**Standard-size digital servo, 25 kg·cm, 360 degrees**

**Who needs it**
- A consumer robot-kit brand, for arms, rovers and pan heads built by hobbyists.
- Builders bolt it into a standard frame, plug it in and command an angle. Motor, reduction and controller share one case.

**Targets**
- Stall torque 2.45 N·m (25 kg·cm) at 7.4 V; 0.81 N·m continuously.
- Speed 397° a second, unloaded, at 7.4 V.
- Holds any angle in a full turn. Turning past the end does no harm.
- Side load at the output: 98 N, from a 25 mm horn at stall.
- Free play at the output: 1.5° at most.
- Mass: 85 g at most, with lead.

**Fit**
- Sits on a frame with a 41 × 21 mm opening, open on one long side so that the servo slides in with its lead.
- Four M4 socket-head screws on 48 × 10 mm; output axis 10.1 mm from the pattern's middle.
- Room: 35 mm below the mounting plane, 18 mm above it.
- Horns: 25-tooth spline, 5.9 mm over the tips, M3 centre screw.
- Receiver: three 0.64 mm pins at 2.54 mm, up to 250 mm away, 4 A at most.
- Supply 6 to 8.4 V; command pulses 500 to 2500 µs.

**Use**
- Indoors and out, 0 to 40 °C, with dust and splashes. No ingress rating is asked.
- Beginners will stall it; it must protect itself.
- A worn gear can be replaced at a bench with a screwdriver and a soldering iron.

**Business**
- 30,000 a year, made under contract.
- Factory cost: 12 US dollars or less.

**Maker**
- Builds small geared actuators.
- Hole positions in its moulded parts hold to a 0.1 mm zone.
- Assembly is by hand, with screwdrivers and an arbor press; there is no welding line.

## Design

**What the loads ask**

1. **Stall sets strength; continuous torque sets heat.** The output must give 2.45 N·m while a 25 mm horn pushes sideways with 2.45 / 0.025 = 98 N. At 0.81 N·m the case must shed the motor's heat all day.

**Fitting a motor and a gear train through a 41 × 21 mm opening**

2. **The motor stands beside the output, under the gears.** A planetary train in line with the motor stacks everything in the 53 mm of height and leaves over half of the 41 mm length to the board. Each stage also needs a ring gear and several planets, against the cost aim. It would also cover the shaft's lower end, where I want the angle sensor.

3. **A 17 mm brushed iron-core motor.** The case is 20 mm wide, so a 17 mm can in a 17.2 mm bore leaves 1.4 mm of wall a side. A brushless motor would run cooler but needs six power switches instead of four. The cost aim decides for brushed. The motor gives 15 mN·m and takes 3.7 A stalled at 7.4 V, and turns at 16,600 rpm free.

4. **Ratio 251:1.** 397° a second is 66.2 rpm, so speed allows at most 16,600 / 66.2 = 251. I expect 3.5 A at stall through the lead, so 14.2 mN·m, and estimate 76% efficiency; torque then needs at least 2.45 / (0.0142 × 0.76) = 227. I take the upper limit, which asks least of the motor.

5. **Four spur meshes.** Three would need 6.3:1 each. A 12-tooth last pinion would then drive a 76-tooth wheel, 30 mm across at module 0.4, too wide for the opening. The four are 10:50 and 12:48 at module 0.3, then 10:35 and 12:43 at module 0.4. The compound gears share two pins: the first and third turn on the middle pin, the second on the rear pin above the motor. Centre distances are 9, 9, 9 and 11 mm.

**Teeth and pins that survive a stall**

6. **Hardened steel gears.** The last mesh carries 2.45 / 0.0086 = 285 N at the pitch circle. Over a 4.3 mm face, 285 / (4.3 × 0.4) = 166 N/mm² before any allowance for tooth form, well above acetal's strength of about 65. The wheels, compound pinions and output gear are 16MnCr5, case-hardened. The motor pinion, which sees the least torque, is 42CrMo4.

7. **Hardened 2 mm pins.** The third gear loads the middle pin with about 400 N. Even if it all sat at mid-span, 400 × 10.9 / 4 = 1,090 N·mm gives about 1,400 N/mm², which hardened 100Cr6 bears and soft steel does not. This pin sits in bronze bushes moulded into deck and cover.

8. **Backlash against mould accuracy.** A pin seat 0.05 mm out of place takes 2 × 0.05 × tan 20° = 0.036 mm of backlash. The two slow meshes have 0.04 mm and the fast ones 0.05 mm.

**Holding the horn**

9. **Two ball bearings, 15 mm apart, with the output wheel midway.** The mesh force is 285 / cos 20° = 303 N, about half on each. The horn acts 8.25 mm above the upper bearing's middle and adds 98 × (1 + 8.25 / 14.95) = 152 N there and 54 N below. The worst sums are about 310 and 200 N. A 618/6 above and a 618/5 below carry them, bought with static ratings of 440 and 280 N.

10. **Wheel, shaft and spline are one piece.** At the spline's root, 5.1 mm across with a 3 mm hole, torsion is 2,450 × 2.55 / 58.5 = 107 N/mm².

**A full turn without a stop**

11. **A magnet and an angle chip.** A potentiometer has a gap in its track and wears. A 6 mm magnet turns under the output shaft, 1 mm above the chip. The board hangs on posts of the deck that holds the lower bearing, which keeps the chip on the axis.

**Getting the heat out**

12. **An aluminium sleeve between two polyamide covers.** The continuous torque needs 0.81 / (251 × 0.76) = 4.2 mN·m, or 1.05 A, plus 0.12 A running free. Heat in the 2 Ω winding is just under 1.2² × 2 = 2.9 W. The can is bonded in the sleeve with 0.1 mm of heat-conducting silicone. From that I estimate the sleeve 36 K and the winding 70 K above ambient, but copper 70 K warmer has 1 + 0.0039 × 70 = 1.27 times the resistance. The sleeve then rises at least 1.27 × 36 = 46 K, still to be tested. An all-plastic case would trap this heat. Aluminium covers would weigh about twice as much, which takes most of the slack in mass, and need a lot of milling, against the cost aim.

13. **Stall protection.** The controller limits the current to 4 A, falls back to 1.2 A after 2 s of stall, and must switch off at 60 °C, where the program still has 80 °C. At 8.4 V, 4 A could give 16.2 mN·m × 251 × 0.76 = 3.1 N·m. The bearings then see about 390 and 255 N, against 440 and 280 N. That is too close for an estimated efficiency: if the test shows more torque, the current limit must come down.

**Keeping dust and splashes out**

14. **Rubber at every joint.** The 0.6 mm cover ring and the 0.9 mm bottom gasket are each squeezed by a fifth. The gasket is one moulding with the lead's grommet, so no joint lies between them. An O-ring seals the shaft above its upper bearing. The four long screws pass outside the case seals; the two top screws enter inside them and have a sealing coat under the head.

**How each piece is made**

- Top cover, gear deck, bottom cover, magnet carrier: injection moulded PA6-GF30, with draft. At 30,000 a year the moulds pay. The deck's rim steps back at the lead end so that the gate's stub clears the sleeve.
- Sleeve: 6063-T6 extrusion, sawn, milled at both ends, bored, tapped, anodised. Its section is constant between the end pockets.
- Wheels and pinions: turned and hobbed separately, then pressed together, so the hob has room to run out.
- Output gear: metal injection moulded with its spline and socket, then hobbed, hardened and ground at the journals.
- Pins: 100Cr6, cut from wire, hardened and ground. Bushes: turned phosphor bronze.
- Grommet with gasket: moulded nitrile rubber. Label: die-cut PET.
- Board: four-layer FR4.
- Bought: motor, bearings, magnet, O-rings, screws and plug.

**Wires**

- A 300 mm three-wire ribbon runs from the board through the grommet to the plug.
- Two short wires pass under the sleeve's web to the motor's tags. No wire crosses a moving part.

**Order of assembly**

1. Press the pinions into their wheels and on to the motor. Push the lower bearing into the deck and put the deck in the sleeve.
2. Slide the first gear under the deck's tower; set both pins; drive the deck screws.
3. Coat the motor, push it up its bore and screw it to the deck. Place the second gear.
4. Press the upper bearing on the output shaft and add its seal. Slide the third gear in under the bearing and lower the two together. Grease the train.
5. Lay the cover ring, fit the top cover and drive the two top screws.
6. Push the magnet carrier into the shaft from below. Screw on the board, with lead and grommet, and solder the motor's tags.
7. Fit the bottom cover and its four long screws; calibrate; stick on the label.

**Check against the brief**

- Stall torque: 14.2 mN·m × 251 × 0.76 = 2.7 N·m, or 2.45 N·m, with nothing in hand, if the ratio has to come down to 227. To be tested, because the efficiency is an estimate and a warm winding gives less; a shortfall needs a stronger motor.
- Continuous torque: 0.81 N·m, missed in all but cool air, and there to be tested for heat. With switch-off at 80 °C the sleeve would reach 80 °C on a day of 40 °C, and bare metal that hot burns a finger. Switch-off must therefore come down to 60 °C, so in air above 60 − 46 = 14 °C at best the target is missed, or above 60 − 1.2 × 46 = 5 °C if the ratio has to come down to 227; will the buyer accept that, or pay for a cooler brushless motor?
- Speed: 397° a second by the motor's free speed, with nothing in hand, so the train's drag makes it a miss. The ratio must come down toward 227, as far as a test of the drag asks; that costs stall torque and, at 227, takes 1.28 A instead of 1.17 A at 0.81 N·m, so (1.28 / 1.17)² = 1.2 times the heat. The controller's fallback must then rise from 1.2 to 1.3 A.
- Turning past the end: met, as the gears have no stop. Holding any angle: to be tested with the controller's firmware, still to be written.
- Side load: met; bearing margins are 1.4 at 2.45 N·m, but only 1.1 at the 4 A limit. A 10 mm horn at stall pushes 245 N and would overload the upper bearing, so the instructions must forbid any horn under 25 mm.
- Free play: to be tested. The teeth give about 0.4° and I estimate 1° in all.
- Mass: met. The design figure is 67 g; my estimate by piece is 71 g, plus about 4 g of wire.
- Opening: met; the body is 40.3 × 20.1 mm at its widest, just below the tabs.
- Height: met, 31.7 mm below the mounting plane, over the screw heads, and 15.5 mm above.
- Mounting holes, spline, horn screw, plug and lead length: met, with 4.3 mm holes for M4 on 48 × 10 mm, the output axis 10.1 mm from their middle, 25 teeth 5.9 mm over the tips, an M3 thread, three sockets at 2.54 mm and 300 mm of lead for 250.
- Supply, pulses, the 4 A limit and stall protection: to be tested, also with the firmware.
- Dust and splashes: to be tested.
- Gear change: to be tested. The output gear must come out before any other, so the board comes off and the motor's tags are unsoldered each time. Missed for the motor pinion, which is pressed on to a bonded motor; the sleeve is sold with motor and pinion in it, as one spare. A spare output gear is sold with its bearing pressed on.
- Cost: not costed; pieces and assembly must be added up against the 12 dollars before release. The brushed motor, moulded covers and extruded sleeve serve it.

Other trade-offs: there is no brake, so the angle is held only while powered. A raised arm could drop on a hand, so the bridge must short the motor whenever it switches off or loses its supply, and a capacitor must keep its switches closed until the arm is down, as they open without voltage; how slowly a loaded arm then sinks has to be tested, and sets the capacitor's size. If the two pin seats err toward each other by 0.05 mm each, they take 0.073 mm of backlash, more than their meshes have, so the moulds of deck and cover must be tuned as a pair, until the two seats in each stand at most 0.05 mm too close and take 0.036 mm. The motor's seat in the deck must be held to the same limit from the middle pin's, as the motor's mesh has only 0.05 mm; the first mouldings must show that all this holds. The sleeve's edge outside each seal recess is only 0.3 mm thick and can be dented before assembly, so sleeves must travel in divided trays.

The model below has neither the lower ratio nor a cooler motor. It also lacks the 60 °C switch-off, the shorting bridge with its capacitor, and the closer limit on the seats, for which it lists only the 0.1 mm zone. Its release waits for the lower ratio, which the test of the train's drag sets, for the test of a sinking arm, for the costing, and for the buyer's answer on continuous torque.

design.py (build123d, millimetres) builds the pieces and their assembly, and ends with product, the parts list, where each made piece names the folder of its shop programs. Its other words: bodies: what moves as one, the first standing still; joins: how the copies of a body hold; joints: a tree, each at 0 in the pose drawn; couples: gears, screws, belts and cables; cables: drawn only; order: each copy with the way it comes from, and how far; show: about six seconds of the product at work; yearly: how many are made in a year; spec: the ratings, loads, sizes and flows of such a product; drives: what moves each axis; tools: tool points with their payload; tolerances: datums, sizes and fits that matter, by piece. Part 1 of 2:

FILE: design.py
"""Standard-size 25 kg cm digital servo, 360 degrees: four steel spur meshes in a polyamide and aluminium case."""

import math
from collections import namedtuple

from build123d import *


# Case. Its pieces share one origin, on the floor under its middle; the lead leaves toward +x.
CASE_L, CASE_W, CASE_R = 40.2, 20, 1.3
BASE_Z, SLEEVE_Z, COVER_Z = 0.5, 6, 28  # undersides of bottom cover, sleeve and top cover
LEDGE_Z, ROOF_Z, BOSS_Z, SPLINE_Z = 39.2, 41.9, 42.7, 47.2
DRAFT = 1
SLIP = 0.05  # play of a locating fit
LEAD_IN, INSIDE_R = 0.3, 0.4
UP = (Align.CENTER, Align.CENTER, Align.MIN)
DOWN = (Align.CENTER, Align.CENTER, Align.MAX)
FLIP = Rot(180, 0, 0)

# Gear train: 20 degree involute teeth, 251:1. The wheels give the backlash and the pinions are topped, which leaves them lands of over half a module
Gear = namedtuple("Gear", "module teeth shift face addendum backlash")
PRESSURE_ANGLE, TOPPED = 20, 0.85
FAST_BACKLASH, SLOW_BACKLASH = 0.05, 0.04
MOTOR_PINION, FIRST_WHEEL = Gear(0.3, 10, 0.4, 1.7, TOPPED, 0), Gear(0.3, 50, -0.4, 1.1, 1, FAST_BACKLASH)
FIRST_PINION, SECOND_WHEEL = Gear(0.3, 12, 0.3, 1.9, TOPPED, 0), Gear(0.3, 48, -0.3, 1.4, 1, FAST_BACKLASH)
SECOND_PINION, THIRD_WHEEL = Gear(0.4, 10, 0.4, 3.2, TOPPED, 0), Gear(0.4, 35, -0.4, 2.4, 1, SLOW_BACKLASH)
THIRD_PINION, OUTPUT_WHEEL = Gear(0.4, 12, 0.5, 4.8, TOPPED, 0), Gear(0.4, 43, -0.5, 4.3, 1, SLOW_BACKLASH)
PRESS, THIRD_PRESS = 0.02, 0.03  # a pinion's seat is so much larger than its wheel's bore; the third carries the most torque
GEAR_GAP, END_FLOAT, GEAR_BREAK = 0.5, 0.2, 0.1  # the float keeps a low cover from clamping the gears, and leaves 0.3 between wheels that overlap
FIRST_SEAT, SECOND_SEAT, THIRD_SEAT = 3, 3.2, 4  # bores of the wheels
COLLAR_D, COLLAR_L = 3, GEAR_GAP  # the third gear stands on the first pinion's plain collar, so that pinion's teeth end below the output wheel
HAT_D, HAT_BORE, HAT_TOP = 9, 7, 2  # the second wheel stands over the rear pin's tower like a hat

# Output: 25-tooth servo spline, 5.9 mm over the tips and 4.5 mm clear of the boss, with an M3 hole for the horn screw
SPLINE_TEETH, SPLINE_D, SPLINE_ROOT_D, SPLINE_L, SPLINE_LAND, SPLINE_CHAMFER = 25, 5.9, 5.1, 5, 0.15, 0.5
HORN_THREAD, HORN_THREAD_DEPTH, HORN_DRILL, HORN_DRILL_DEPTH = 3, 5, 2.5, 8
HUB_D, SHANK_D, HUB_R = 6.8, 5.8, 0.5  # shoulders for the upper and the lower bearing
DISH_D, DISH_DEPTH = 13, 2.5  # hollow under the wheel
KEY_AF, KEY_L, KEY_PRESS, KEY_CORE_DEPTH = 2.5, 4, 0.08, 11.5  # hexagon that turns the magnet

# Open ball bearings 618/6 and 618/5, one on each side of the output wheel: bore, outside, width
# At stall, with the horn's 98 N at its worst, they take 310 and 200 N; they are bought with static ratings of 440 and 280 N.
Bearing = namedtuple("Bearing", "bore outside width")
UPPER, LOWER = Bearing(6, 13, 3.5), Bearing(5, 11, 3)
RING_SHARE, RING_RELIEF, RING_CHAMFER, RING_FIT = 0.3, 0.2, 0.15, 0.008
JOURNAL_D, FOOT_D = UPPER.bore + RING_FIT, LOWER.bore - RING_FIT  # m5 above; g6 below, where the shaft lifts out. The outer rings sit size for size.

# Axes
OUT_X = CASE_L / 2 - 10
MID_X = OUT_X - THIRD_PINION.module * (THIRD_PINION.teeth + OUTPUT_WHEEL.teeth) / 2
REAR_X = MID_X - SECOND_PINION.module * (SECOND_PINION.teeth + THIRD_WHEEL.teeth) / 2  # rear pin, with the motor under it
SEAT_ZONE = 0.1  # the moulds are tuned until the seats of pins and motor lie in a zone of this diameter, measured from the bearing's seat

# Heights in the gearbox
DECK_Z, DECK_T, BUSH_L = 24, 1.6, 2  # the deck's underside lies in a pocket of the sleeve, and the motor's face against it
GEAR_FLOOR_Z = DECK_Z + DECK_T
FIRST_Z = DECK_Z + BUSH_L
SECOND_Z = FIRST_Z + FIRST_WHEEL.face + GEAR_GAP
THIRD_Z = FIRST_Z + FIRST_WHEEL.face + FIRST_PINION.face + COLLAR_L
THIRD_WHEEL_Z = THIRD_Z + THIRD_PINION.face
OUTPUT_Z = THIRD_WHEEL_Z - GEAR_GAP - OUTPUT_WHEEL.face
HAT_H = THIRD_WHEEL_Z - GEAR_GAP - SECOND_Z
UPPER_Z = THIRD_WHEEL_Z + THIRD_WHEEL.face + GEAR_GAP  # underside of the upper bearing, and of the cover's bosses
LOWER_Z = GEAR_FLOOR_Z - 2 * SLIP - LOWER.width
FOOT_Z = LOWER_Z - LEAD_IN  # the output shaft's lower end

# Gear pins, and the middle one's moulded-in bushes
PIN_D, MID_PIN_L, REAR_PIN_L, PIN_CHAMFER = 2, 16.5, 11.5, 0.2
PIN_BORE = 2.03  # reamer of the pinions, which run on the plain h6 pins; the pins sit size for size in their seats
BUSH_D, BUSH_GROOVE_D, BUSH_GROOVE_W, BUSH_BOSS_D = 4, 3.5, 0.6, 6.2
LOWER_BUSH = Pos(MID_X, 0, DECK_Z)
UPPER_BUSH = Pos(MID_X, 0, UPPER_Z - GEAR_GAP + END_FLOAT + BUSH_L) * FLIP
REAR_PIN_Z = 28.7

# Motor: 17 mm iron-core can
MOTOR_D, CAN_L, END_CAP_D, END_CAP_L = 17, 16.4, 15, 3.6
MOTOR_BOSS_D, MOTOR_BOSS_H, MOTOR_SHAFT_D, MOTOR_SHAFT_L = 5, 1, 1.5, 3.4
MOTOR_SCREW_PITCH, MOTOR_THREAD_DEPTH = 11, 3
TAG_PITCH, TAG_W, TAG_T, TAG_L = 11, 1.8, 0.3, 1.8
ARMATURE_D, ARMATURE_L, ARMATURE_DROP = 11.6, 10, 3.6

# Screws: thread, length, head diameter, head height
Screw = namedtuple("Screw", "d length head high")
CASE_SCREW, TOP_SCREW = Screw(2, 32, 3.6, 1.4), Screw(1.6, 18, 3, 1)
SHORT_SCREW, BOARD_SCREW = Screw(1.6, 4, 3.2, 1.3), Screw(1.7, 5, 3.2, 1.4)  # the short ones hold motor and deck
CASE_SCREW_X, CASE_SCREW_Y, CASE_SCREW_HOLE = 18, 8, 2.2
CASE_SCREW_PILOT, CASE_PILOT_DEPTH = 1.7, 9.5
TOP_SCREW_X, TOP_SCREW_Y, TOP_SCREW_HOLE = 3.6, 8, 1.7
DECK_SCREW_X, DECK_SCREW_Y, SMALL_HOLE = 6.1, 7.1, 1.8
RIB_THREAD_DEPTH, RIB_DRILL, RIB_DRILL_DEPTH = 3.6, 1.25, 4.8
CORNERS = [(sx * CASE_SCREW_X, sy * CASE_SCREW_Y) for sx in (-1, 1) for sy in (-1, 1)]
TOP_SCREWS = [(TOP_SCREW_X, side * TOP_SCREW_Y) for side in (-1, 1)]
DECK_SCREWS = [(DECK_SCREW_X, side * DECK_SCREW_Y) for side in (-1, 1)]
MOTOR_SCREWS = [(REAR_X, side * MOTOR_SCREW_PITCH / 2) for side in (-1, 1)]

# Sleeve's inside
SLEEVE_WALL, LUG, RIB_R, BAY_R = 1.2, 5.9, 1.5, 1.4
MOTOR_SEAT_D, WEB = 17.2, 1.1  # the can is bonded in this bore with 0.1 of heat-conducting silicone, so the sleeve is its heat sink
DECK_PLAY, LIP_PLAY = 0.03, 0.1  # a side, in the pockets that are milled in the sleeve's ends

# Seals
SHAFT_CORD, SHAFT_GLAND_D, SHAFT_GLAND_H = 0.8, 7.35, 1.2  # the ring lies on the plain journal, above the upper bearing
RECESS_W = 0.7  # both ends of the sleeve are recessed so far outside the deck's rim, and squeeze a cord by a fifth
COVER_CORD, RECESS_H = 0.6, 0.48
GASKET_CORD, GLAND_H = 0.9, 0.72
RECESS_Z, GASKET_Z = COVER_Z - RECESS_H, SLEEVE_Z + GLAND_H / 2

# Top cover
COVER_DRAFT, EDGE_R, BLEND_R = 0.6, 0.25, 0.3
COVER_WALL, ROOF_WALL, CEILING_Z = 0.95, 1.2, 38.2
TAB_Z, TAB_T, TAB_SPAN, TAB_W, TAB_R = 31.7, 2.5, 55, 18.2, 0.6
MOUNT_X, MOUNT_Y, MOUNT_D = 48, 10, 4.3  # standard servo mount: four holes on 48 x 10
GUSSET_L, GUSSET_H, GUSSET_T, GUSSET_R = 4.3, 2, 1, 0.4
HEEL_L, HEEL_W, HEEL_STEP = 1.4, 2.6, 0.1  # the stepped corners under the tabs
ROOF_FOOT = (-18.6, 18.9, 18, 2.8, 1.2)  # from x, to x, width, corner radii at the motor end and the lead end
ROOF_TOP = (-16.6, 18.1, 16.5, 2.2, 0.9)
CROWN_X, CROWN_R = 0, 170  # the roof curves down from here toward the motor end
BOSS_FOOT_D, BOSS_TOP_D, SHAFT_HOLE = 11, 9.6, 6.2
NOTCH_D, NOTCH_R = 3.8, 0.4
LABEL_X, LABEL_L, LABEL_W, LABEL_T, LABEL_PLAY = -10.2, 11.6, 14.2, 0.15, 0.15
LABEL_CORNERS = (1.8, 1)  # radii at the motor end and toward the output
ATTIC = (-16.2, 8, 14.8, 2, 2)  # the room under the roof
BEARING_BOSS_D, PIN_BOSS_D, SCREW_PAD_D, ROOF_RIB = 15.4, 4.4, 5.6, 1

# Gear deck
RIM_H, RIM_W, RIM_CORNER, RIM_R, WHEEL_ROOM = 0.8, 0.95, 5.1, 2.5, 0.25  # the rim stands RIM_H above the sleeve
RIM_X = CASE_L / 2 - COVER_WALL - SLIP
GATE_BAY_W, GATE_BAY_DEPTH = 2.5, 0.7  # the rim steps back at the lead end, so the stub of the mould's gate stays clear of the sleeve
TOWER_D, PINION_ROOM_D, PINION_ROOM_Z = 6.4, 4.3, 27.8
CUP_WALL, CUP_FLOOR = 0.9, 1  # the lower bearing's cup
POST_D, POST_Y, POST_PILOT, POST_PILOT_DEPTH = 3.4, 6.4, 1.45, 5
POSTS = [(OUT_X, side * POST_Y) for side in (-1, 1)]

# Bottom cover
FOOT_RECESS, FOOT_DEPTH, FOOT_R = 4.1, 0.9, 2
FLOOR_T, LIP_T, LIP_H, LIP_SET = 1.2, 0.8, 1.3, 0.4  # the lip lies LIP_SET inside the outline of the deck's rim
LIP_X, LIP_POCKET_H = CASE_L / 2 - COVER_WALL - SLIP - LIP_SET, LIP_H + END_FLOAT

# Magnet, angle sensor and board
MAGNET_D, MAGNET_H, GLUE_GAP, CARRIER_D, CARRIER_H = 6, 2.5, 0.06, 8, 3.8
SENSOR_H, SENSOR_GAP = 1.75, 1
BOARD_T, BOARD_PLAY, BOARD_HOLE, PAD_HOLE = 1, 0.3, 1.9, 0.9
MAGNET_Z = FOOT_Z - CARRIER_H
BOARD_Z = MAGNET_Z - SENSOR_GAP - SENSOR_H - BOARD_T
LEAD_PADS = [(13.7, y) for y in (-2, 0, 2)]  # signal, supply, ground
MOTOR_PADS = [(0, side * 5.8) for side in (-1, 1)]

# Grommet, lead and plug
WIRE_D, MOTOR_WIRE_D, LEAD_Z = 1.4, 1.2, 4.8
GROMMET_W, GROMMET_H, GROMMET_WAIST, GROMMET_COLLAR, GROMMET_L, GROMMET_TIP_W, GROMMET_TIP_H = 6.8, 3.8, 0.3, 1.1, 5.1, 5.6, 3.1
LEAD_NOTCH_W, LEAD_NOTCH_H, GROMMET_SQUEEZE = 5.6, 2 * (SLEEVE_Z - LEAD_Z), 0.15  # notch and sleeve squeeze the grommet's neck on the lead
PLUG_PITCH, PLUG_L, PLUG_W, PLUG_T = 2.54, 14.2, 7.7, 2.6  # JR servo socket for three 0.64 mm square pins
PLUG_GRIP_L, PLUG_GRIP_W, PLUG_GRIP_T = 4.6, 8.2, 3
CONTACT_SIDE, CONTACT_FROM, CONTACT_L, PIN_MOUTH = 1.7, 3, 10.2, 1  # crimp sockets
WINDOW_X, WINDOW_L, LATCH_L, LATCH_SLIT = 9.8, 2, 3, 0.25
PLUG_AT, PLUG_HEADING, PLUG_CLIMB, PLUG_ROLL = (58, 25, 9), 134, 20, 32
COIL = [  # the 300 mm ribbon, loosely knotted: x, y, z of its middle wire, and how far its orange edge is rolled up
    (31, 0.6, 4.1, 15), (37, 3.2, 3, 35), (47, 7.4, 2, 45), (56, 13, 1.4, 25), (63.5, 17, 2.8, 45), (68.5, 21.5, 6.6, 75), (67.5, 28, 7.8, 90),
    (61, 32, 6.5, 90), (52, 36, 5.5, 90), (45, 34.5, 6.5, 90), (41.3, 26, 8.2, 90), (43, 14.5, 9, 95), (50, 6.5, 7.2, 100), (59, 5, 4, 100),
    (66.5, 11.5, 2.3, 90), (71, 20, 2.2, 90), (71, 29, 2.2, 90), (67, 37, 2.6, 90), (61.5, 43, 4.6, 90), (55.5, 46, 5.4, 90), (47, 45, 4, 90),
    (41, 39.5, 2.8, 90), (40.2, 32, 2.2, 90), (43.6, 23.5, 2.4, 90), (49, 17, 4.6, 90), (55.5, 10.5, 7.2, 90), (61.5, 5, 8.6, 90),
    (65.5, 3.8, 9.2, 90), (69.3, 5.8, 9.5, 85), (70.6, 9.8, 9.3, 75), (68.8, 14, 8.6, 60), (64.5, 18.3, 7.8, 45)]


def tip_d(gear):
    return gear.module * (gear.teeth + 2 * gear.addendum + 2 * gear.shift)


def root_d(gear):
    return gear.module * (gear.teeth - 2.5 + 2 * gear.shift)


def ring_land(bearing):
    """How deep each of a bearing's rings is."""
    return RING_SHARE * (bearing.outside - bearing.bore) / 2


def lean(height, angle=DRAFT):
    return height * math.tan(math.radians(angle))


def level(z):
    return Plane.XY.offset(z)


def toothed(gear, z=0):
    """Outline of an involute gear with a tooth on +x."""
    pressure = math.radians(PRESSURE_ANGLE)
    pitch_r, root_r, tip_r = gear.module * gear.teeth / 2, root_d(gear) / 2, tip_d(gear) / 2
    base_r = pitch_r * math.cos(pressure)
    thick = gear.module * (math.pi / 2 + 2 * gear.shift * math.tan(pressure)) - gear.backlash

    def half_angle(r):
        roll = math.acos(min(base_r / r, 1))
        return thick / (2 * pitch_r) + math.tan(pressure) - pressure - math.tan(roll) + roll

    def at(r, angle):
        return r * math.cos(angle), r * math.sin(angle)

    radii = [root_r + (tip_r - root_r) * k / 5 for k in range(6)]
    step = 2 * math.pi / gear.teeth
    with BuildSketch(level(z)) as outline:
        with BuildLine():
            for k in range(gear.teeth):
                rising = [at(r, k * step - half_angle(r)) for r in radii]
                falling = [at(r, k * step + half_angle(r)) for r in reversed(radii)]
                Spline(rising)
                ThreePointArc(rising[-1], at(tip_r, k * step), falling[0])
                Spline(falling)
                ThreePointArc(falling[-1], at(root_r, (k + 0.5) * step), at(root_r, (k + 1) * step - half_angle(root_r)))
        make_face()
    return outline.sketch


def serration():
    """Corners of the spline's outline: straight flanks, with a land at tip and root."""
    corners, step = [], 2 * math.pi / SPLINE_TEETH
    for k in range(SPLINE_TEETH):
        for d, middle in ((SPLINE_D, k * step), (SPLINE_ROOT_D, (k + 0.5) * step)):
            corners += [(d / 2 * math.cos(middle + side * SPLINE_LAND / d), d / 2 * math.sin(middle + side * SPLINE_LAND / d)) for side in (-1, 1)]
    return corners


def half_section(points, x=0):
    """A section to revolve, from (radius, height) points, about an upright axis at x."""
    with BuildSketch(Plane.XZ) as section:
        with BuildLine():
            Polyline([(x + r, z) for r, z in points], close=True)
        make_face()
    return section.sketch


def upright(x):
    return Axis((x, 0, 0), (0, 0, 1))


def rims(builder, z, d):
    """The round edges of about this diameter at this height."""
    return [e for e in builder.edges().filter_by(GeomType.CIRCLE) if abs(e.arc_center.Z - z) < 0.01 and abs(2 * e.radius - d) < 0.1]


def case_outline(z, inset=0):
    with BuildSketch(level(z)) as outline:
        RectangleRounded(CASE_L - 2 * inset, CASE_W - 2 * inset, max(CASE_R - inset, 0.4))
    return outline.sketch


def bay_outline(z, grow=0):
    """The sleeve's room beside the motor's seat, with a lug in each corner and on each side a rib for a top screw and a deck screw."""
    with BuildSketch(level(z)) as outline:
        Rectangle(CASE_L - 2 * SLEEVE_WALL, CASE_W - 2 * SLEEVE_WALL)
        chamfer(outline.vertices(), LUG)
        with Locations((REAR_X, 0)):
            Circle(MOTOR_SEAT_D / 2 + WEB, mode=Mode.SUBTRACT)
            Rectangle(CASE_L, CASE_W, align=(Align.MAX, Align.CENTER), mode=Mode.SUBTRACT)
        with Locations([((TOP_SCREW_X + DECK_SCREW_X) / 2, side * CASE_W / 2) for side in (-1, 1)]):
            Rectangle(DECK_SCREW_X - TOP_SCREW_X + 2 * RIB_R, CASE_W - 2 * (DECK_SCREW_Y - RIB_R), mode=Mode.SUBTRACT)
        fillet(outline.vertices(), BAY_R)
        if grow:
            offset(amount=grow, mode=Mode.REPLACE)
    return outline.sketch


def rim_outline(z, grow=0):
    """The outside of the deck's rim, which passes inside the case screws."""
    with BuildSketch(level(z)) as outline:
        Rectangle(CASE_L - 2 * (COVER_WALL + SLIP), CASE_W - 2 * (COVER_WALL + SLIP))
        chamfer(outline.vertices(), RIM_CORNER)
        fillet(outline.vertices(), RIM_R)
        if grow:
            offset(amount=grow, mode=Mode.REPLACE)
    return outline.sketch


def roof_outline(z, sizes):
    x0, x1, width, motor_r, lead_r = sizes
    with BuildSketch(level(z)) as outline:
        with Locations(((x0 + x1) / 2, 0)):
            Rectangle(x1 - x0, width)
        fillet(outline.vertices().group_by(Axis.X)[0], motor_r)
        fillet(outline.vertices().group_by(Axis.X)[-1], lead_r)
    return outline.sketch


def label_outline(grow=0):
    reach = LABEL_L / 2 + grow
    return roof_outline(LEDGE_Z, (LABEL_X - reach, LABEL_X + reach, LABEL_W + 2 * grow, *(radius + grow for radius in LABEL_CORNERS)))


def above_roof(depth=0):
    """Side view of all that lies above the roof's line, lowered by depth."""
    reach, radius = TAB_SPAN / 2, CROWN_R - depth
    fall = radius - math.sqrt(radius**2 - reach**2)
    top, tail = (CROWN_X, ROOF_Z - depth), (CROWN_X - reach, ROOF_Z - depth - fall)
    with BuildSketch(Plane.XZ) as side:
        with BuildLine():
            TangentArc(top, tail, tangent=(-1, 0))
            Polyline(tail, (tail[0], SPLINE_Z), (reach, SPLINE_Z), (reach, top[1]), top)
        make_face()
    return side.sketch


def make_top_cover():
    past_roof = [top + (top - foot) * ROOF_WALL / (ROOF_Z - LEDGE_Z) for foot, top in zip(ROOF_FOOT, ROOF_TOP)]
    with BuildPart() as roof:
        loft([roof_outline(LEDGE_Z, ROOF_FOOT), roof_outline(ROOF_Z + ROOF_WALL, past_roof)], ruled=True)
        with BuildSketch(level(LEDGE_Z)):
            with Locations([(x, y + math.copysign(NOTCH_D / 2, y)) for x, y in TOP_SCREWS]):
                SlotCenterToCenter(NOTCH_D, NOTCH_D, rotation=90)
        extrude(amount=SPLINE_Z - LEDGE_Z, taper=-2 * DRAFT, mode=Mode.SUBTRACT)
        fillet([e for e in roof.edges(Select.NEW) if e.bounding_box().size.Z > 1], NOTCH_R)
        extrude(above_roof(), CASE_W, both=True, mode=Mode.SUBTRACT)
        fillet([e for e in roof.edges() if e.bounding_box().min.Z > LEDGE_Z + 1 and abs(e.center().X - CROWN_X) + abs(e.center().Y) > 1], EDGE_R)

    with BuildPart() as label_recess:
        extrude(label_outline(LABEL_PLAY), BOSS_Z - LEDGE_Z)
        extrude(above_roof(LABEL_T), CASE_W, both=True, mode=Mode.INTERSECT)

    with BuildPart() as tabs:
        with BuildSketch(level(TAB_Z)):
            RectangleRounded(TAB_SPAN, TAB_W, TAB_R)
        extrude(amount=TAB_T, taper=2 * DRAFT)
        fillet(tabs.edges().group_by(Axis.Z)[-1], EDGE_R)
        with BuildSketch(level(TAB_Z)):
            with GridLocations(MOUNT_X, MOUNT_Y, 2, 2):
                Circle(MOUNT_D / 2)
        extrude(amount=TAB_T, taper=-DRAFT, mode=Mode.SUBTRACT)

    with BuildPart() as gussets:
        with BuildSketch(Plane.XZ):
            wall_x, foot_z = CASE_L / 2 - EDGE_R, TAB_Z + TAB_T - GUSSET_R
            Polygon((wall_x, foot_z), (wall_x + GUSSET_L * (1 + GUSSET_R / GUSSET_H), foot_z), (wall_x, TAB_Z + TAB_T + GUSSET_H), align=None)
            mirror(about=Plane.YZ)
        extrude(amount=GUSSET_T / 2, both=True)
        fillet(gussets.edges().group_by(SortBy.LENGTH)[-1], GUSSET_R)

    # Under the tabs the ends lean the other way, and the corners stand a little proud.
    with BuildPart() as heels:
        extrude(case_outline(COVER_Z), TAB_Z - COVER_Z, taper=-DRAFT)
        with Locations((0, 0, COVER_Z)):
            Box(CASE_L - 2 * HEEL_L, 2 * CASE_W, TAB_Z - COVER_Z, align=UP, mode=Mode.SUBTRACT)
    with BuildPart() as end_reliefs:
        with BuildSketch(level(COVER_Z)):
            with GridLocations(CASE_L + 2 * (1 - HEEL_STEP), 0, 2, 1):
                Rectangle(2, CASE_W - 2 * HEEL_W)
        extrude(amount=TAB_Z - COVER_Z, taper=COVER_DRAFT)

    # The gear room, and the bosses and ribs that hang from its roof
    with BuildPart() as room:
        extrude(rim_outline(COVER_Z, SLIP), CEILING_Z - COVER_Z, taper=COVER_DRAFT)
        fillet(room.edges().group_by(Axis.Z)[-1], INSIDE_R)
        extrude(roof_outline(CEILING_Z, ATTIC), ROOF_Z - CEILING_Z)
        extrude(above_roof(ROOF_WALL), CASE_W, both=True, mode=Mode.SUBTRACT)
        with BuildSketch(level(UPPER_Z)):
            for x, d in ((OUT_X, BEARING_BOSS_D), (MID_X, BUSH_BOSS_D), (REAR_X, PIN_BOSS_D)):
                with Locations((x, 0)):
                    Circle(d / 2)
            with Locations(TOP_SCREWS):
                Circle(SCREW_PAD_D / 2)
            with Locations((MID_X - ROOF_RIB, 0), (REAR_X, 0)):
                Rectangle(ROOF_RIB, CASE_W)
            Rectangle(CASE_L, ROOF_RIB)
            with Locations((MID_X, 0)):
                Rectangle(OUT_X - MID_X, BUSH_BOSS_D, align=(Align.MIN, Align.CENTER))
            with Locations((TOP_SCREW_X, 0)):
                Rectangle(SCREW_PAD_D, 2 * TOP_SCREW_Y)
        extrude(amount=ROOF_Z - UPPER_Z, mode=Mode.SUBTRACT)

    with BuildPart() as cover:
        extrude(case_outline(COVER_Z), LEDGE_Z - COVER_Z, taper=COVER_DRAFT)
        fillet(cover.edges().group_by(Axis.Z)[-1], EDGE_R)
        add(tabs.part)
        fillet([e for e in cover.edges(Select.NEW) if e.center().Z > TAB_Z + SLIP], BLEND_R)
        add(gussets.part)
        fillet(cover.edges(Select.NEW), BLEND_R / 2)
        add(heels.part)
        add(end_reliefs.part, mode=Mode.SUBTRACT)
        add(roof.part)
        ledge = cover.faces().filter_by(Plane.XY).filter_by_position(Axis.Z, LEDGE_Z - SLIP, LEDGE_Z + SLIP)[0]
        fillet(ledge.inner_wires()[0].edges(), BLEND_R)
        with Locations((OUT_X, 0, ROOF_Z)):
            Cone(BOSS_FOOT_D / 2, BOSS_TOP_D / 2, BOSS_Z - ROOF_Z, align=UP)
        fillet(rims(cover, BOSS_Z, BOSS_TOP_D) + rims(cover, ROOF_Z, BOSS_FOOT_D), 2 * EDGE_R)
        add(label_recess.part, mode=Mode.SUBTRACT)
        add(room.part, mode=Mode.SUBTRACT)

        # Seat of the upper bearing, whose shoulder touches the outer ring only, and the shaft seal's gland
        seat_r, seat_top = UPPER.outside / 2, UPPER_Z + UPPER.width + END_FLOAT
        gland_r, gland_top = SHAFT_GLAND_D / 2, UPPER_Z + UPPER.width + SHAFT_GLAND_H
        revolve(half_section([
            (0, UPPER_Z), (seat_r + LEAD_IN, UPPER_Z), (seat_r, UPPER_Z + LEAD_IN), (seat_r, seat_top), (seat_r - ring_land(UPPER), seat_top),
            (gland_r + RING_RELIEF, seat_top + RING_RELIEF / 2), (gland_r, seat_top + RING_RELIEF), (gland_r, gland_top), (SHAFT_HOLE / 2, gland_top),
            (SHAFT_HOLE / 2, BOSS_Z), (0, BOSS_Z)], OUT_X), upright(OUT_X), mode=Mode.SUBTRACT)
        add(UPPER_BUSH * bush_blank(), mode=Mode.SUBTRACT)
        for x, pin_top in ((MID_X, DECK_Z + MID_PIN_L), (REAR_X, REAR_PIN_Z + REAR_PIN_L)):
            with Locations((x, 0, UPPER_Z)):
                Cylinder(PIN_D / 2, pin_top + END_FLOAT - UPPER_Z, align=UP, mode=Mode.SUBTRACT)
        with Locations((REAR_X, 0, UPPER_Z)):
            Cone(PIN_D / 2 + LEAD_IN, PIN_D / 2, LEAD_IN, align=UP, mode=Mode.SUBTRACT)
        with Locations([(x, y, LEDGE_Z) for x, y in TOP_SCREWS]):
            Cylinder(TOP_SCREW_HOLE / 2, LEDGE_Z - UPPER_Z, align=DOWN, mode=Mode.SUBTRACT)
        with Locations([(x, y, COVER_Z) for x, y in CORNERS]):
            Cone(CASE_SCREW_PILOT / 2, CASE_SCREW_PILOT / 2 - lean(CASE_PILOT_DEPTH, COVER_DRAFT), CASE_PILOT_DEPTH, align=UP, mode=Mode.SUBTRACT)
            Cone(CASE_SCREW.d / 2, CASE_SCREW_PILOT / 2, LEAD_IN, align=UP, mode=Mode.SUBTRACT)
    return cover.part


def make_label():
    with BuildPart() as label:
        extrude(label_outline(), BOSS_Z - LEDGE_Z)
        extrude(above_roof(LABEL_T), CASE_W, both=True, mode=Mode.INTERSECT)
        extrude(above_roof(), CASE_W, both=True, mode=Mode.SUBTRACT)
    return label.part


def make_sleeve():
    # Motor seat, board bay, and in each end a pocket with a seal's recess; the case screws pass outside the seals
    with BuildPart() as sleeve:
        extrude(case_outline(SLEEVE_Z), COVER_Z - SLEEVE_Z)
        extrude(bay_outline(SLEEVE_Z), COVER_Z - SLEEVE_Z, mode=Mode.SUBTRACT)
        with Locations((REAR_X, 0, COVER_Z)):
            Hole(MOTOR_SEAT_D / 2)
        extrude(rim_outline(SLEEVE_Z, LIP_PLAY - LIP_SET), LIP_POCKET_H, mode=Mode.SUBTRACT)
        extrude(rim_outline(SLEEVE_Z, RECESS_W), GLAND_H, mode=Mode.SUBTRACT)
        extrude(rim_outline(DECK_Z, DECK_PLAY), COVER_Z - DECK_Z, mode=Mode.SUBTRACT)
        extrude(rim_outline(RECESS_Z, RECESS_W), RECESS_H, mode=Mode.SUBTRACT)
        with Locations([(x, y, COVER_Z) for x, y in CORNERS]):
            Hole(CASE_SCREW_HOLE / 2)
        with Locations([(x, y, DECK_Z) for x, y in TOP_SCREWS + DECK_SCREWS]):
            Cylinder(TOP_SCREW.d / 2, RIB_THREAD_DEPTH, align=DOWN, mode=Mode.SUBTRACT)
            Cylinder(RIB_DRILL / 2, RIB_DRILL_DEPTH, align=DOWN, mode=Mode.SUBTRACT)
    return sleeve.part


def tower_window():
    """The first wheel reaches the motor pinion through a window in the deck's tower"""
    with BuildPart() as window:
        with BuildSketch(level(DECK_Z)):
            with Locations((MID_X, 0)):
                Circle(tip_d(FIRST_WHEEL) / 2 + WHEEL_ROOM)
            with Locations((REAR_X, 0)):
                Circle(TOWER_D / 2 + LEAD_IN, mode=Mode.INTERSECT)
                Circle(PINION_ROOM_D / 2)
        extrude(amount=PINION_ROOM_Z - DECK_Z, taper=COVER_DRAFT)
    return window.part


def gate_bay(z, grow=0):
    """The step in the deck's rim that holds the mould's gate"""
    with BuildSketch(level(z)) as outline:
        with Locations((RIM_X, 0)):
            RectangleRounded(2 * (GATE_BAY_DEPTH + grow), GATE_BAY_W + 2 * grow, INSIDE_R + grow)
    return outline.sketch


def make_gear_deck():
    # A tray that is screwed into the sleeve's pocket. It holds the pins and the lower bearing in its own plane, and carries the board
    tower_top, board_top, cup_z = SECOND_Z + HAT_H - HAT_TOP, BOARD_Z + BOARD_T, LOWER_Z - CUP_FLOOR
    seat_r = LOWER.outside / 2
    with BuildPart() as deck:
        # The rim carries the cover ring and locates the top cover; it is open at the screws.
        extrude(rim_outline(RECESS_Z), DECK_Z - RECESS_Z, taper=COVER_DRAFT)
        extrude(rim_outline(RECESS_Z), RECESS_H + RIM_H)
        chamfer(deck.edges().group_by(Axis.Z)[0] + deck.edges().group_by(Axis.Z)[-1], PIN_CHAMFER)
        extrude(rim_outline(GEAR_FLOOR_Z, -RIM_W) - gate_bay(GEAR_FLOOR_Z, RIM_W), COVER_Z + RIM_H - GEAR_FLOOR_Z, taper=-COVER_DRAFT, mode=Mode.SUBTRACT)
        extrude(gate_bay(RECESS_Z), DECK_Z - RECESS_Z, taper=-COVER_DRAFT, mode=Mode.SUBTRACT)
        extrude(gate_bay(RECESS_Z), RECESS_H + RIM_H, mode=Mode.SUBTRACT)
        gap_from, gap_to = TOP_SCREW_X - TOP_SCREW.d, DECK_SCREW_X + SHORT_SCREW.head / 2 + LEAD_IN
        with BuildSketch(level(GEAR_FLOOR_Z)):
            with Locations(((gap_from + gap_to) / 2, 0)):
                Rectangle(gap_to - gap_from, CASE_W)
        extrude(amount=COVER_Z + RIM_H - GEAR_FLOOR_Z, taper=-DRAFT, mode=Mode.SUBTRACT)

        with Locations((REAR_X, 0, GEAR_FLOOR_Z)):
            Cone(TOWER_D / 2, TOWER_D / 2 - lean(tower_top - GEAR_FLOOR_Z), tower_top - GEAR_FLOOR_Z, align=UP)
        fillet(rims(deck, GEAR_FLOOR_Z, TOWER_D), LEAD_IN)
        with Locations((OUT_X, 0, cup_z)):
            Cone(seat_r + CUP_WALL - lean(DECK_Z - cup_z), seat_r + CUP_WALL, DECK_Z - cup_z, align=UP)
        with Locations([(x, y, board_top) for x, y in POSTS]):
            Cone(POST_D / 2, POST_D / 2 + lean(DECK_Z - board_top, COVER_DRAFT), DECK_Z - board_top, align=UP)
            Cylinder(POST_PILOT / 2, POST_PILOT_DEPTH, align=UP, mode=Mode.SUBTRACT)
            Cone(BOARD_SCREW.d / 2, POST_PILOT / 2, LEAD_IN, align=UP, mode=Mode.SUBTRACT)

        # Seat of the lower bearing, whose shoulder touches the outer ring only
        shoulder_r = seat_r - ring_land(LOWER)
        revolve(half_section([
            (0, cup_z), (shoulder_r, cup_z), (shoulder_r, LOWER_Z), (seat_r, LOWER_Z), (seat_r, GEAR_FLOOR_Z - LEAD_IN),
            (seat_r + LEAD_IN, GEAR_FLOOR_Z), (0, GEAR_FLOOR_Z)], OUT_X), upright(OUT_X), mode=Mode.SUBTRACT)
        add(tower_window(), mode=Mode.SUBTRACT)
        with Locations((REAR_X, 0, DECK_Z)):
            Cylinder(MOTOR_BOSS_D / 2 + SLIP / 2, MOTOR_BOSS_H + END_FLOAT, align=UP, mode=Mode.SUBTRACT)
            Cone(MOTOR_BOSS_D / 2 + LEAD_IN, MOTOR_BOSS_D / 2, LEAD_IN, align=UP, mode=Mode.SUBTRACT)
        with Locations((REAR_X, 0, tower_top)):
            CounterSinkHole(PIN_D / 2, PIN_D / 2 + LEAD_IN, tower_top - REAR_PIN_Z, 90)
        add(LOWER_BUSH * bush_blank(), mode=Mode.SUBTRACT)
        with BuildSketch(level(DECK_Z)):
            with Locations(MOTOR_SCREWS + DECK_SCREWS):
                Circle(SMALL_HOLE / 2)
            with Locations([(x, y + math.copysign(SMALL_HOLE / 2, y)) for x, y in TOP_SCREWS]):
                SlotCenterToCenter(SMALL_HOLE, SMALL_HOLE, rotation=90)
        extrude(amount=DECK_T, mode=Mode.SUBTRACT)
    return deck.part


def make_bottom_cover():
    floor_z, seat_z = BASE_Z + FLOOR_T, BASE_Z + FOOT_DEPTH
    with BuildPart() as cover:
        extrude(case_outline(SLEEVE_Z), BASE_Z - SLEEVE_Z, taper=DRAFT)
        fillet(cover.edges().group_by(Axis.Z)[0], EDGE_R)
        extrude(rim_outline(SLEEVE_Z, -LIP_SET), LIP_H)  # the lip passes inside the gasket and enters the sleeve
        chamfer(cover.edges().group_by(Axis.Z)[-1], LEAD_IN)
        extrude(rim_outline(SLEEVE_Z + LIP_H, -LIP_SET - LIP_T), floor_z - SLEEVE_Z - LIP_H, taper=DRAFT, mode=Mode.SUBTRACT)
        fillet(cover.edges().filter_by_position(Axis.Z, floor_z - SLIP, floor_z + SLIP), INSIDE_R)
        with BuildSketch(level(BASE_Z)):
            with GridLocations(CASE_L, CASE_W, 2, 2):
                RectangleRounded(2 * FOOT_RECESS, 2 * FOOT_RECESS, FOOT_R)
        extrude(amount=FOOT_DEPTH, mode=Mode.SUBTRACT)
        with Locations([(x, y, seat_z) for x, y in CORNERS]):
            Cylinder(CASE_SCREW_HOLE / 2, SLEEVE_Z - seat_z, align=UP, mode=Mode.SUBTRACT)

        # Notch for the grommet's neck, and a pocket that grips its inner flange
        with Locations((LIP_X, 0, LEAD_Z - LEAD_NOTCH_H / 2)):
            Box(2 * (CASE_L / 2 - LIP_X + LEAD_IN), LEAD_NOTCH_W, SLEEVE_Z, align=UP, mode=Mode.SUBTRACT)
        with BuildSketch(level(LEAD_Z - GROMMET_H / 2)):
            with Locations((LIP_X - LIP_T, 0)):
                Rectangle(2 * LIP_T, GROMMET_W - 2 * GROMMET_SQUEEZE)
        extrude(amount=SLEEVE_Z - LEAD_Z + GROMMET_H / 2, taper=-DRAFT, mode=Mode.SUBTRACT)
        with Locations((LIP_X, 0, SLEEVE_Z)):
            Box(4 * LIP_T, GROMMET_W, LIP_H, align=UP, mode=Mode.SUBTRACT)
    return cover.part


def wire_passage():
    """Follows the ribbon's three wires, in the plane across them."""
    with BuildSketch(Plane.YZ) as passage:
        with GridLocations(WIRE_D, 0, 3, 1):
            Circle(WIRE_D / 2 + SLIP)
    return passage.sketch


def laid_ring(outline, cord):
    """A round cord as it lies in its gland."""
    path = outline.wire()
    with BuildPart() as ring:
        with BuildSketch(Plane(path @ 0, z_dir=path % 0)):
            Circle(cord / 2)
        sweep(path=path)
    return ring.part


def make_grommet():
    """Along x from the case's end face, about the lead's middle. It is one moulding with the bottom cover's gasket, so no joint lies between them."""
    neck_l, neck_h = CASE_L / 2 - LIP_X, LEAD_NOTCH_H + 2 * GROMMET_SQUEEZE

    def across(x, width, height):
        with BuildSketch(Plane.YZ.offset(x)) as section:
            RectangleRounded(width, height, 2 * EDGE_R)
        return section.sketch

    with BuildPart() as grommet:
        extrude(across(GROMMET_WAIST, GROMMET_W, GROMMET_H), GROMMET_COLLAR - GROMMET_WAIST)
        loft([across(GROMMET_COLLAR, GROMMET_W - EDGE_R, GROMMET_H - EDGE_R), across(GROMMET_L, GROMMET_TIP_W, GROMMET_TIP_H)], ruled=True)
        with Locations(((GROMMET_WAIST - neck_l) / 2, 0, 0)):
            Box(neck_l + GROMMET_WAIST, LEAD_NOTCH_W + 2 * GROMMET_SQUEEZE, neck_h)
        # The inner flange takes a pull on the lead; the gasket has the shape of its recess
        with Locations((-neck_l - LIP_T / 2, 0, -GROMMET_H / 2)):
            Box(LIP_T, GROMMET_W, (GROMMET_H + neck_h) / 2, align=UP)
        with Locations((-CASE_L / 2, 0, GASKET_Z - LEAD_Z)):
            add(laid_ring(rim_outline(0, (RECESS_W - LIP_SET) / 2), GASKET_CORD))
        extrude(wire_passage(), GROMMET_L, both=True, mode=Mode.SUBTRACT)
    return grommet.part


def wheel(gear, bore):
    with BuildPart() as disc:
        extrude(toothed(gear), gear.face)
        with Locations((0, 0, gear.face)):
            CounterSinkHole(bore / 2, bore / 2 + GEAR_BREAK, counter_sink_angle=90)
    return disc.part


def pinion(gear, seat, seat_l, press=PRESS, collar_l=0):
    """Teeth and any collar above z = 0, and below it the seat that is pressed into a wheel."""
    with BuildPart() as blank:
        with Locations((0, 0, -seat_l)):
            Cylinder((seat + press) / 2, seat_l, align=UP)
        chamfer(blank.edges().group_by(Axis.Z)[0], GEAR_BREAK)
        extrude(toothed(gear), gear.face)
        if collar_l:
            with Locations((0, 0, gear.face)):
                Cylinder(COLLAR_D / 2, collar_l, align=UP)
        Hole(PIN_BORE / 2)
    return blank.part


def make_motor_pinion():
    return wheel(MOTOR_PINION, MOTOR_SHAFT_D - PRESS)


def make_first_wheel():
    return wheel(FIRST_WHEEL, FIRST_SEAT)


def make_first_pinion():
    return pinion(FIRST_PINION, FIRST_SEAT, FIRST_WHEEL.face, collar_l=COLLAR_L)


def make_second_wheel():
    with BuildPart() as hat:
        Cylinder(HAT_D / 2, HAT_H, align=UP)
        chamfer(hat.edges().group_by(Axis.Z)[-1], LEAD_IN)
        extrude(toothed(SECOND_WHEEL), SECOND_WHEEL.face)
        Cylinder(HAT_BORE / 2, HAT_H - HAT_TOP, align=UP, mode=Mode.SUBTRACT)
        with Locations((0, 0, HAT_H)):
            CounterSinkHole(SECOND_SEAT / 2, SECOND_SEAT / 2 + GEAR_BREAK, counter_sink_angle=90)
    return hat.part


def make_second_pinion():
    return pinion(SECOND_PINION, SECOND_SEAT, HAT_TOP)


def make_third_wheel():
    return wheel(THIRD_WHEEL, THIRD_SEAT)


def make_third_pinion():
    return pinion(THIRD_PINION, THIRD_SEAT, THIRD_WHEEL.face, THIRD_PRESS)


def output_spline(draft=0):
    top, spline_r = SPLINE_Z - OUTPUT_Z, SPLINE_D / 2
    with BuildPart() as spline:
        with BuildSketch(level(top - SPLINE_L)):
            Polygon(serration(), align=None)
        extrude(amount=SPLINE_L, taper=draft)
        tip_chamfer = [(spline_r - SPLINE_CHAMFER, top), (spline_r + SPLINE_CHAMFER, top), (spline_r + SPLINE_CHAMFER, top - 2 * SPLINE_CHAMFER)]
        revolve(half_section(tip_chamfer), mode=Mode.SUBTRACT)
    return spline.part


def make_output_gear():
    """Wheel, shaft and spline in one piece; z = 0 is the wheel's underside."""
    top, journal_z, foot_z, shank_z = (z - OUTPUT_Z for z in (SPLINE_Z, UPPER_Z, FOOT_Z, LOWER_Z + LOWER.width))
    spline_z, run_out = top - SPLINE_L, (JOURNAL_D - SPLINE_ROOT_D) / 2
    with BuildPart() as gear:
        extrude(toothed(OUTPUT_WHEEL), OUTPUT_WHEEL.face)
        Cone(DISH_D / 2, DISH_D / 2 - lean(DISH_DEPTH), DISH_DEPTH, align=UP, mode=Mode.SUBTRACT)

        # The shaft has no groove: the spline's gaps run out on a cone, which leads bearing and seal on to the journal
        revolve(half_section([
            (0, foot_z), (FOOT_D / 2 - LEAD_IN, foot_z), (FOOT_D / 2, foot_z + LEAD_IN), (FOOT_D / 2, shank_z), (SHANK_D / 2, shank_z),
            (SHANK_D / 2, DISH_DEPTH), (HUB_D / 2, DISH_DEPTH), (HUB_D / 2, journal_z), (JOURNAL_D / 2, journal_z), (JOURNAL_D / 2, spline_z),
            (SPLINE_ROOT_D / 2 - SLIP, spline_z + run_out), (0, spline_z + run_out)]))
        fillet(rims(gear, OUTPUT_WHEEL.face, HUB_D) + rims(gear, DISH_DEPTH, SHANK_D) + rims(gear, DISH_DEPTH, DISH_D), HUB_R)
        fillet(rims(gear, journal_z, JOURNAL_D) + rims(gear, shank_z, FOOT_D), GEAR_BREAK)
        add(output_spline())
        with Locations((0, 0, top)):
            CounterSinkHole(HORN_THREAD / 2, HORN_THREAD / 2 + 2 * GEAR_BREAK, HORN_THREAD_DEPTH, 90)
            Hole(HORN_DRILL / 2, HORN_DRILL_DEPTH)
        add(key_socket(), mode=Mode.SUBTRACT)
    return gear.part


def key_socket():
    """The magnet carrier's hexagon in the output shaft's lower end, and the core above it"""
    with BuildPart() as socket:
        with BuildSketch(level(FOOT_Z - OUTPUT_Z)):
            RegularPolygon(KEY_AF / 2, 6, major_radius=False)
        extrude(amount=KEY_L + GEAR_GAP)
        with Locations((0, 0, FOOT_Z - OUTPUT_Z)):
            Cone(KEY_AF / 2 - SLIP, KEY_AF / 2 - SLIP - lean(KEY_CORE_DEPTH, COVER_DRAFT), KEY_CORE_DEPTH, align=UP)
            Cone(KEY_AF / 2 + LEAD_IN, KEY_AF / 2 - SLIP, LEAD_IN + SLIP, align=UP)
    return socket.part


def pin(length):
    with BuildPart() as rod:
        Cylinder(PIN_D / 2, length, align=UP)
        chamfer(rod.edges().filter_by(GeomType.CIRCLE), PIN_CHAMFER)
    return rod.part


def make_middle_pin():
    return pin(MID_PIN_L)


def make_rear_pin():
    return pin(REAR_PIN_L)


def bush_blank():
    """The plastic keys into its groove; the end at z = 0 is buried, the other is a thrust face."""
    with BuildPart() as blank:
        Cylinder(BUSH_D / 2, BUSH_L, align=UP)
        with BuildSketch(level(BUSH_L / 2)):
            Circle(BUSH_D)
            Circle(BUSH_GROOVE_D / 2, mode=Mode.SUBTRACT)
        extrude(amount=BUSH_GROOVE_W / 2, both=True, mode=Mode.SUBTRACT)
    return blank.part


def make_pin_bush():
    with BuildPart() as bush:
        add(bush_blank())
        with Locations((0, 0, BUSH_L)):
            CounterSinkHole(PIN_D / 2, PIN_D / 2 + PIN_CHAMFER, counter_sink_angle=90)
    return bush.part


def make_magnet_carrier():
    # Its hexagon is pushed dry into the output shaft, up to the shoulder, and pulls out again when the gear is changed
    with BuildPart() as carrier:
        revolve(half_section([
            (0, MAGNET_H), ((MAGNET_D + GLUE_GAP) / 2, MAGNET_H), ((MAGNET_D + GLUE_GAP) / 2, PIN_CHAMFER), (MAGNET_D / 2 + PIN_CHAMFER, 0),
            (CARRIER_D / 2, 0), (CARRIER_D / 2 - lean(CARRIER_H), CARRIER_H - LEAD_IN), (FOOT_D / 2, CARRIER_H), (0, CARRIER_H)]))
        with BuildSketch(level(CARRIER_H)):
            RegularPolygon((KEY_AF + KEY_PRESS) / 2, 6, major_radius=False)
        extrude(amount=KEY_L)
        chamfer(carrier.edges().group_by(Axis.Z)[-1], LEAD_IN)
    return carrier.part


def board_outline():
    return bay_outline(0, -BOARD_PLAY)


def make_board():
    with BuildPart() as board:
        extrude(board_outline(), BOARD_T)
        with Locations(POSTS):
            Hole(BOARD_HOLE / 2)
        with Locations(LEAD_PADS + MOTOR_PADS):
            Hole(PAD_HOLE / 2)
    return board.part


# Bought parts


def make_motor():
    # z = 0 is the face that seats on the deck; can, magnets, brushes and end cap are one solid
    with BuildPart() as motor:
        Cylinder(MOTOR_D / 2, CAN_L, align=DOWN)
        fillet(motor.edges().group_by(Axis.Z)[-1], 0.6)
        Cylinder(MOTOR_BOSS_D / 2, MOTOR_BOSS_H, align=UP)
        with Locations((0, 0, -CAN_L)):
            Cylinder(END_CAP_D / 2, END_CAP_L, align=DOWN)
        with Locations((0, 0, -CAN_L - END_CAP_L)):
            Cylinder(MOTOR_BOSS_D / 2, MOTOR_BOSS_H, align=DOWN)
            with GridLocations(0, TAG_PITCH, 1, 2):
                Box(TAG_T, TAG_W, TAG_L, align=DOWN)
        with Locations((0, 0, -ARMATURE_DROP + LEAD_IN)):
            Cylinder(ARMATURE_D / 2 + LEAD_IN, ARMATURE_L + 2 * LEAD_IN, align=DOWN, mode=Mode.SUBTRACT)
        with Locations((0, 0, MOTOR_BOSS_H)):
            Hole(MOTOR_SHAFT_D / 2 + 0.02, MOTOR_BOSS_H + CAN_L + END_CAP_L + SLIP)
        with GridLocations(0, MOTOR_SCREW_PITCH, 1, 2):
            Cylinder(SHORT_SCREW.d / 2, MOTOR_THREAD_DEPTH, align=DOWN, mode=Mode.SUBTRACT)
    return motor.part


def make_rotor():
    with BuildPart() as rotor:
        with Locations((0, 0, MOTOR_SHAFT_L)):
            Cylinder(MOTOR_SHAFT_D / 2, MOTOR_SHAFT_L + CAN_L + END_CAP_L, align=DOWN)
        chamfer(rotor.edges().group_by(Axis.Z)[-1], GEAR_BREAK)
        with Locations((0, 0, -ARMATURE_DROP)):
            Cylinder(ARMATURE_D / 2, ARMATURE_L, align=DOWN)
    return rotor.part


def bearing_ring(bearing, inner):
    # The outer ring is drawn with the balls and their cage
    land = bearing.bore / 2 + ring_land(bearing) - SLIP
    with BuildPart() as ring:
        with BuildSketch():
            Circle(land if inner else bearing.outside / 2)
            Circle(bearing.bore / 2 if inner else land + SLIP, mode=Mode.SUBTRACT)
        extrude(amount=bearing.width)
        chamfer(ring.edges().filter_by(GeomType.CIRCLE).group_by(SortBy.RADIUS)[0 if inner else -1], RING_CHAMFER)
    return ring.part


def make_upper_inner_ring():
    return bearing_ring(UPPER, True)


def make_upper_outer_ring():
    return bearing_ring(UPPER, False)


def make_lower_inner_ring():
    return bearing_ring(LOWER, True)


def make_lower_outer_ring():
    return bearing_ring(LOWER, False)


def make_magnet():
    with BuildPart() as magnet:
        Cylinder(MAGNET_D / 2, MAGNET_H, align=UP)
        chamfer(magnet.edges().filter_by(GeomType.CIRCLE), PIN_CHAMFER)
    return magnet.part


def pan_screw(size):
    """Cross-recessed pan head on z = 0, shank toward -z."""
    with BuildPart() as screw:
        Cylinder(size.head / 2, size.high, align=UP)
        fillet(screw.edges().group_by(Axis.Z)[-1], 0.6 * size.high)
        Cylinder(size.d / 2, size.length, align=DOWN)
        chamfer(screw.edges().group_by(Axis.Z)[0], size.d / 8)
        for plane in (Plane.XZ, Plane.YZ):
            with BuildSketch(plane):
                with Locations((0, size.high)):
                    Trapezoid(0.55 * size.head, 0.7 * size.high, 55, rotation=180, align=(Align.CENTER, Align.MIN))
            extrude(amount=size.d / 8, both=True, mode=Mode.SUBTRACT)
    return screw.part


def make_case_screw():
    return pan_screw(CASE_SCREW)


def make_top_screw():
    return pan_screw(TOP_SCREW)


def make_motor_screw():
    return pan_screw(SHORT_SCREW)


def make_deck_screw():
    return pan_screw(SHORT_SCREW)


def make_board_screw():
    return pan_screw(BOARD_SCREW)


def make_shaft_seal():
    with BuildPart() as ring:
        Torus((JOURNAL_D + SHAFT_GLAND_D) / 4, SHAFT_CORD / 2)
    return ring.part


def make_cover_ring():
    return laid_ring(rim_outline(0, COVER_CORD / 2), COVER_CORD)

def make_plug():
    """Along x from the face where the wires enter; the latches lie on the -z side."""
    with BuildPart() as plug:
        Box(PLUG_L, PLUG_W, PLUG_T, align=(Align.MIN, Align.CENTER, Align.CENTER))
        chamfer(plug.edges().filter_by(Axis.X).group_by(Axis.Z)[-1], 2 * EDGE_R)  # the two bevels key it
        with BuildSketch(Plane.YZ):
            RectangleRounded(PLUG_GRIP_W, PLUG_GRIP_T, EDGE_R)
        extrude(amount=PLUG_GRIP_L)
        with GridLocations(0, PLUG_PITCH, 1, 3):
            Box(CONTACT_FROM + CONTACT_L, CONTACT_SIDE, CONTACT_SIDE, align=(Align.MIN, Align.CENTER, Align.CENTER), mode=Mode.SUBTRACT)
            Box(2 * PLUG_L, PIN_MOUTH, PIN_MOUTH, mode=Mode.SUBTRACT)
            with Locations((WINDOW_X, 0, 0)):
                Box(WINDOW_L, CONTACT_SIDE, PLUG_T, align=DOWN, mode=Mode.SUBTRACT)
            with Locations([(WINDOW_X - (WINDOW_L + LATCH_L) / 2, side * (CONTACT_SIDE - LATCH_SLIT) / 2, 0) for side in (-1, 1)]):
                Box(LATCH_L, LATCH_SLIT, PLUG_T, align=DOWN, mode=Mode.SUBTRACT)
    return plug.part


def make_contact():
    with BuildPart() as contact:
        with BuildSketch(Plane.YZ.offset(CONTACT_FROM)):
            Rectangle(CONTACT_SIDE, CONTACT_SIDE)
            Rectangle(PIN_MOUTH, PIN_MOUTH, mode=Mode.SUBTRACT)
        extrude(amount=CONTACT_L)
    return contact.part


def meshed(gear):
    """The turn that points a gap of this gear toward -x, at its mate's tooth."""
    return Rot(0, 0, 180 + 180 / gear.teeth)


PLUG_PLACE = Pos(PLUG_AT) * Rot(Z=PLUG_HEADING) * Rot(Y=-PLUG_CLIMB) * Rot(X=-PLUG_ROLL)

if __name__ == "__main__":
    case_screw, top_screw, motor_screw, deck_screw = make_case_screw(), make_top_screw(), make_motor_screw(), make_deck_screw()
    board_screw, bush, contact = make_board_screw(), make_pin_bush(), make_contact()
    seat_z = BASE_Z + FOOT_DEPTH
    assembly = Compound(children=[
        Location() * make_gear_deck(),  # Gear deck-1
        Location() * make_top_cover(),  # Top cover-1
        Location() * make_sleeve(),  # Sleeve-1
        Location() * make_bottom_cover(),  # Bottom cover-1
        Location() * make_label(),  # Label-1
        Pos(CASE_L / 2, 0, LEAD_Z) * make_grommet(),  # Grommet-1
        Pos(REAR_X, 0, DECK_Z) * make_motor(),  # Motor-1
        Pos(REAR_X, 0, DECK_Z) * make_rotor(),  # Rotor-1
        Pos(REAR_X, 0, DECK_Z + MOTOR_SHAFT_L - MOTOR_PINION.face) * make_motor_pinion(),  # Motor pinion-1
        Pos(MID_X, 0, FIRST_Z) * meshed(FIRST_WHEEL) * make_first_wheel(),  # First wheel-1
        Pos(MID_X, 0, FIRST_Z + FIRST_WHEEL.face) * meshed(FIRST_PINION) * make_first_pinion(),  # First pinion-1
        Pos(REAR_X, 0, SECOND_Z) * make_second_wheel(),  # Second wheel-1
        Pos(REAR_X, 0, SECOND_Z + HAT_H) * make_second_pinion(),  # Second pinion-1
        Pos(MID_X, 0, THIRD_WHEEL_Z + THIRD_WHEEL.face) * meshed(THIRD_WHEEL) * FLIP * make_third_wheel(),  # Third wheel-1
        Pos(MID_X, 0, THIRD_WHEEL_Z) * FLIP * make_third_pinion(),  # Third pinion-1
        Pos(OUT_X, 0, OUTPUT_Z) * meshed(OUTPUT_WHEEL) * make_output_gear(),  # Output gear-1
        LOWER_BUSH * make_middle_pin(),  # Middle pin-1
        Pos(REAR_X, 0, REAR_PIN_Z) * make_rear_pin(),  # Rear pin-1
        LOWER_BUSH * bush,  # Pin bush-1
        UPPER_BUSH * bush,  # Pin bush-2
        Pos(OUT_X, 0, UPPER_Z) * make_upper_inner_ring(),  # Upper inner ring-1
        Pos(OUT_X, 0, UPPER_Z) * make_upper_outer_ring(),  # Upper outer ring-1
        Pos(OUT_X, 0, LOWER_Z) * make_lower_inner_ring(),  # Lower inner ring-1
        Pos(OUT_X, 0, LOWER_Z) * make_lower_outer_ring(),  # Lower outer ring-1
        Pos(OUT_X, 0, UPPER_Z + UPPER.width + SHAFT_GLAND_H - SHAFT_CORD / 2) * make_shaft_seal(),  # Shaft seal-1
        Pos(OUT_X, 0, MAGNET_Z) * meshed(OUTPUT_WHEEL) * make_magnet_carrier(),  # Magnet carrier-1
        Pos(OUT_X, 0, MAGNET_Z) * make_magnet(),  # Magnet-1
        Pos(0, 0, BOARD_Z) * make_board(),  # Board-1
        Pos(0, 0, COVER_Z - RECESS_H / 2) * make_cover_ring(),  # Cover ring-1
        *[Pos(x, y, seat_z) * FLIP * case_screw for x, y in CORNERS],  # Case screw
        *[Pos(x, y, LEDGE_Z) * top_screw for x, y in TOP_SCREWS],  # Top screw
        *[Pos(x, y, GEAR_FLOOR_Z) * motor_screw for x, y in MOTOR_SCREWS],  # Motor screw
        *[Pos(x, y, GEAR_FLOOR_Z) * deck_screw for x, y in DECK_SCREWS],  # Deck screw
        *[Pos(x, y, BOARD_Z) * FLIP * board_screw for x, y in POSTS],  # Board screw
        PLUG_PLACE * make_plug(),  # Plug-1
        *[PLUG_PLACE * Pos(0, k * PLUG_PITCH, 0) * contact for k in (-1, 0, 1)],  # Contact
    ])


def male(size, pitch):
    return [{"male": True, "d": size.d, "pitch": pitch, "from": [0, 0, 0], "to": [0, 0, -size.length]}]


def spindle(name, body, x, **more):
    return {"name": name, "type": "hinge", "on": "case", "moves": body, "at": [x, 0, COVER_Z], "axis": [0, 0, 1], **more}


def mesh(follows, drive, pinion_gear, wheel_gear, between):
    return {"follows": follows, "drive": drive, "ratio": -wheel_gear.teeth / pinion_gear.teeth, "between": between}


def seat_position(x, z, d):
    return {"at": [x, 0, z], "d": d, "position": SEAT_ZONE}


def copies(name, count):
    return [f"{name}-{k + 1}" for k in range(count)]
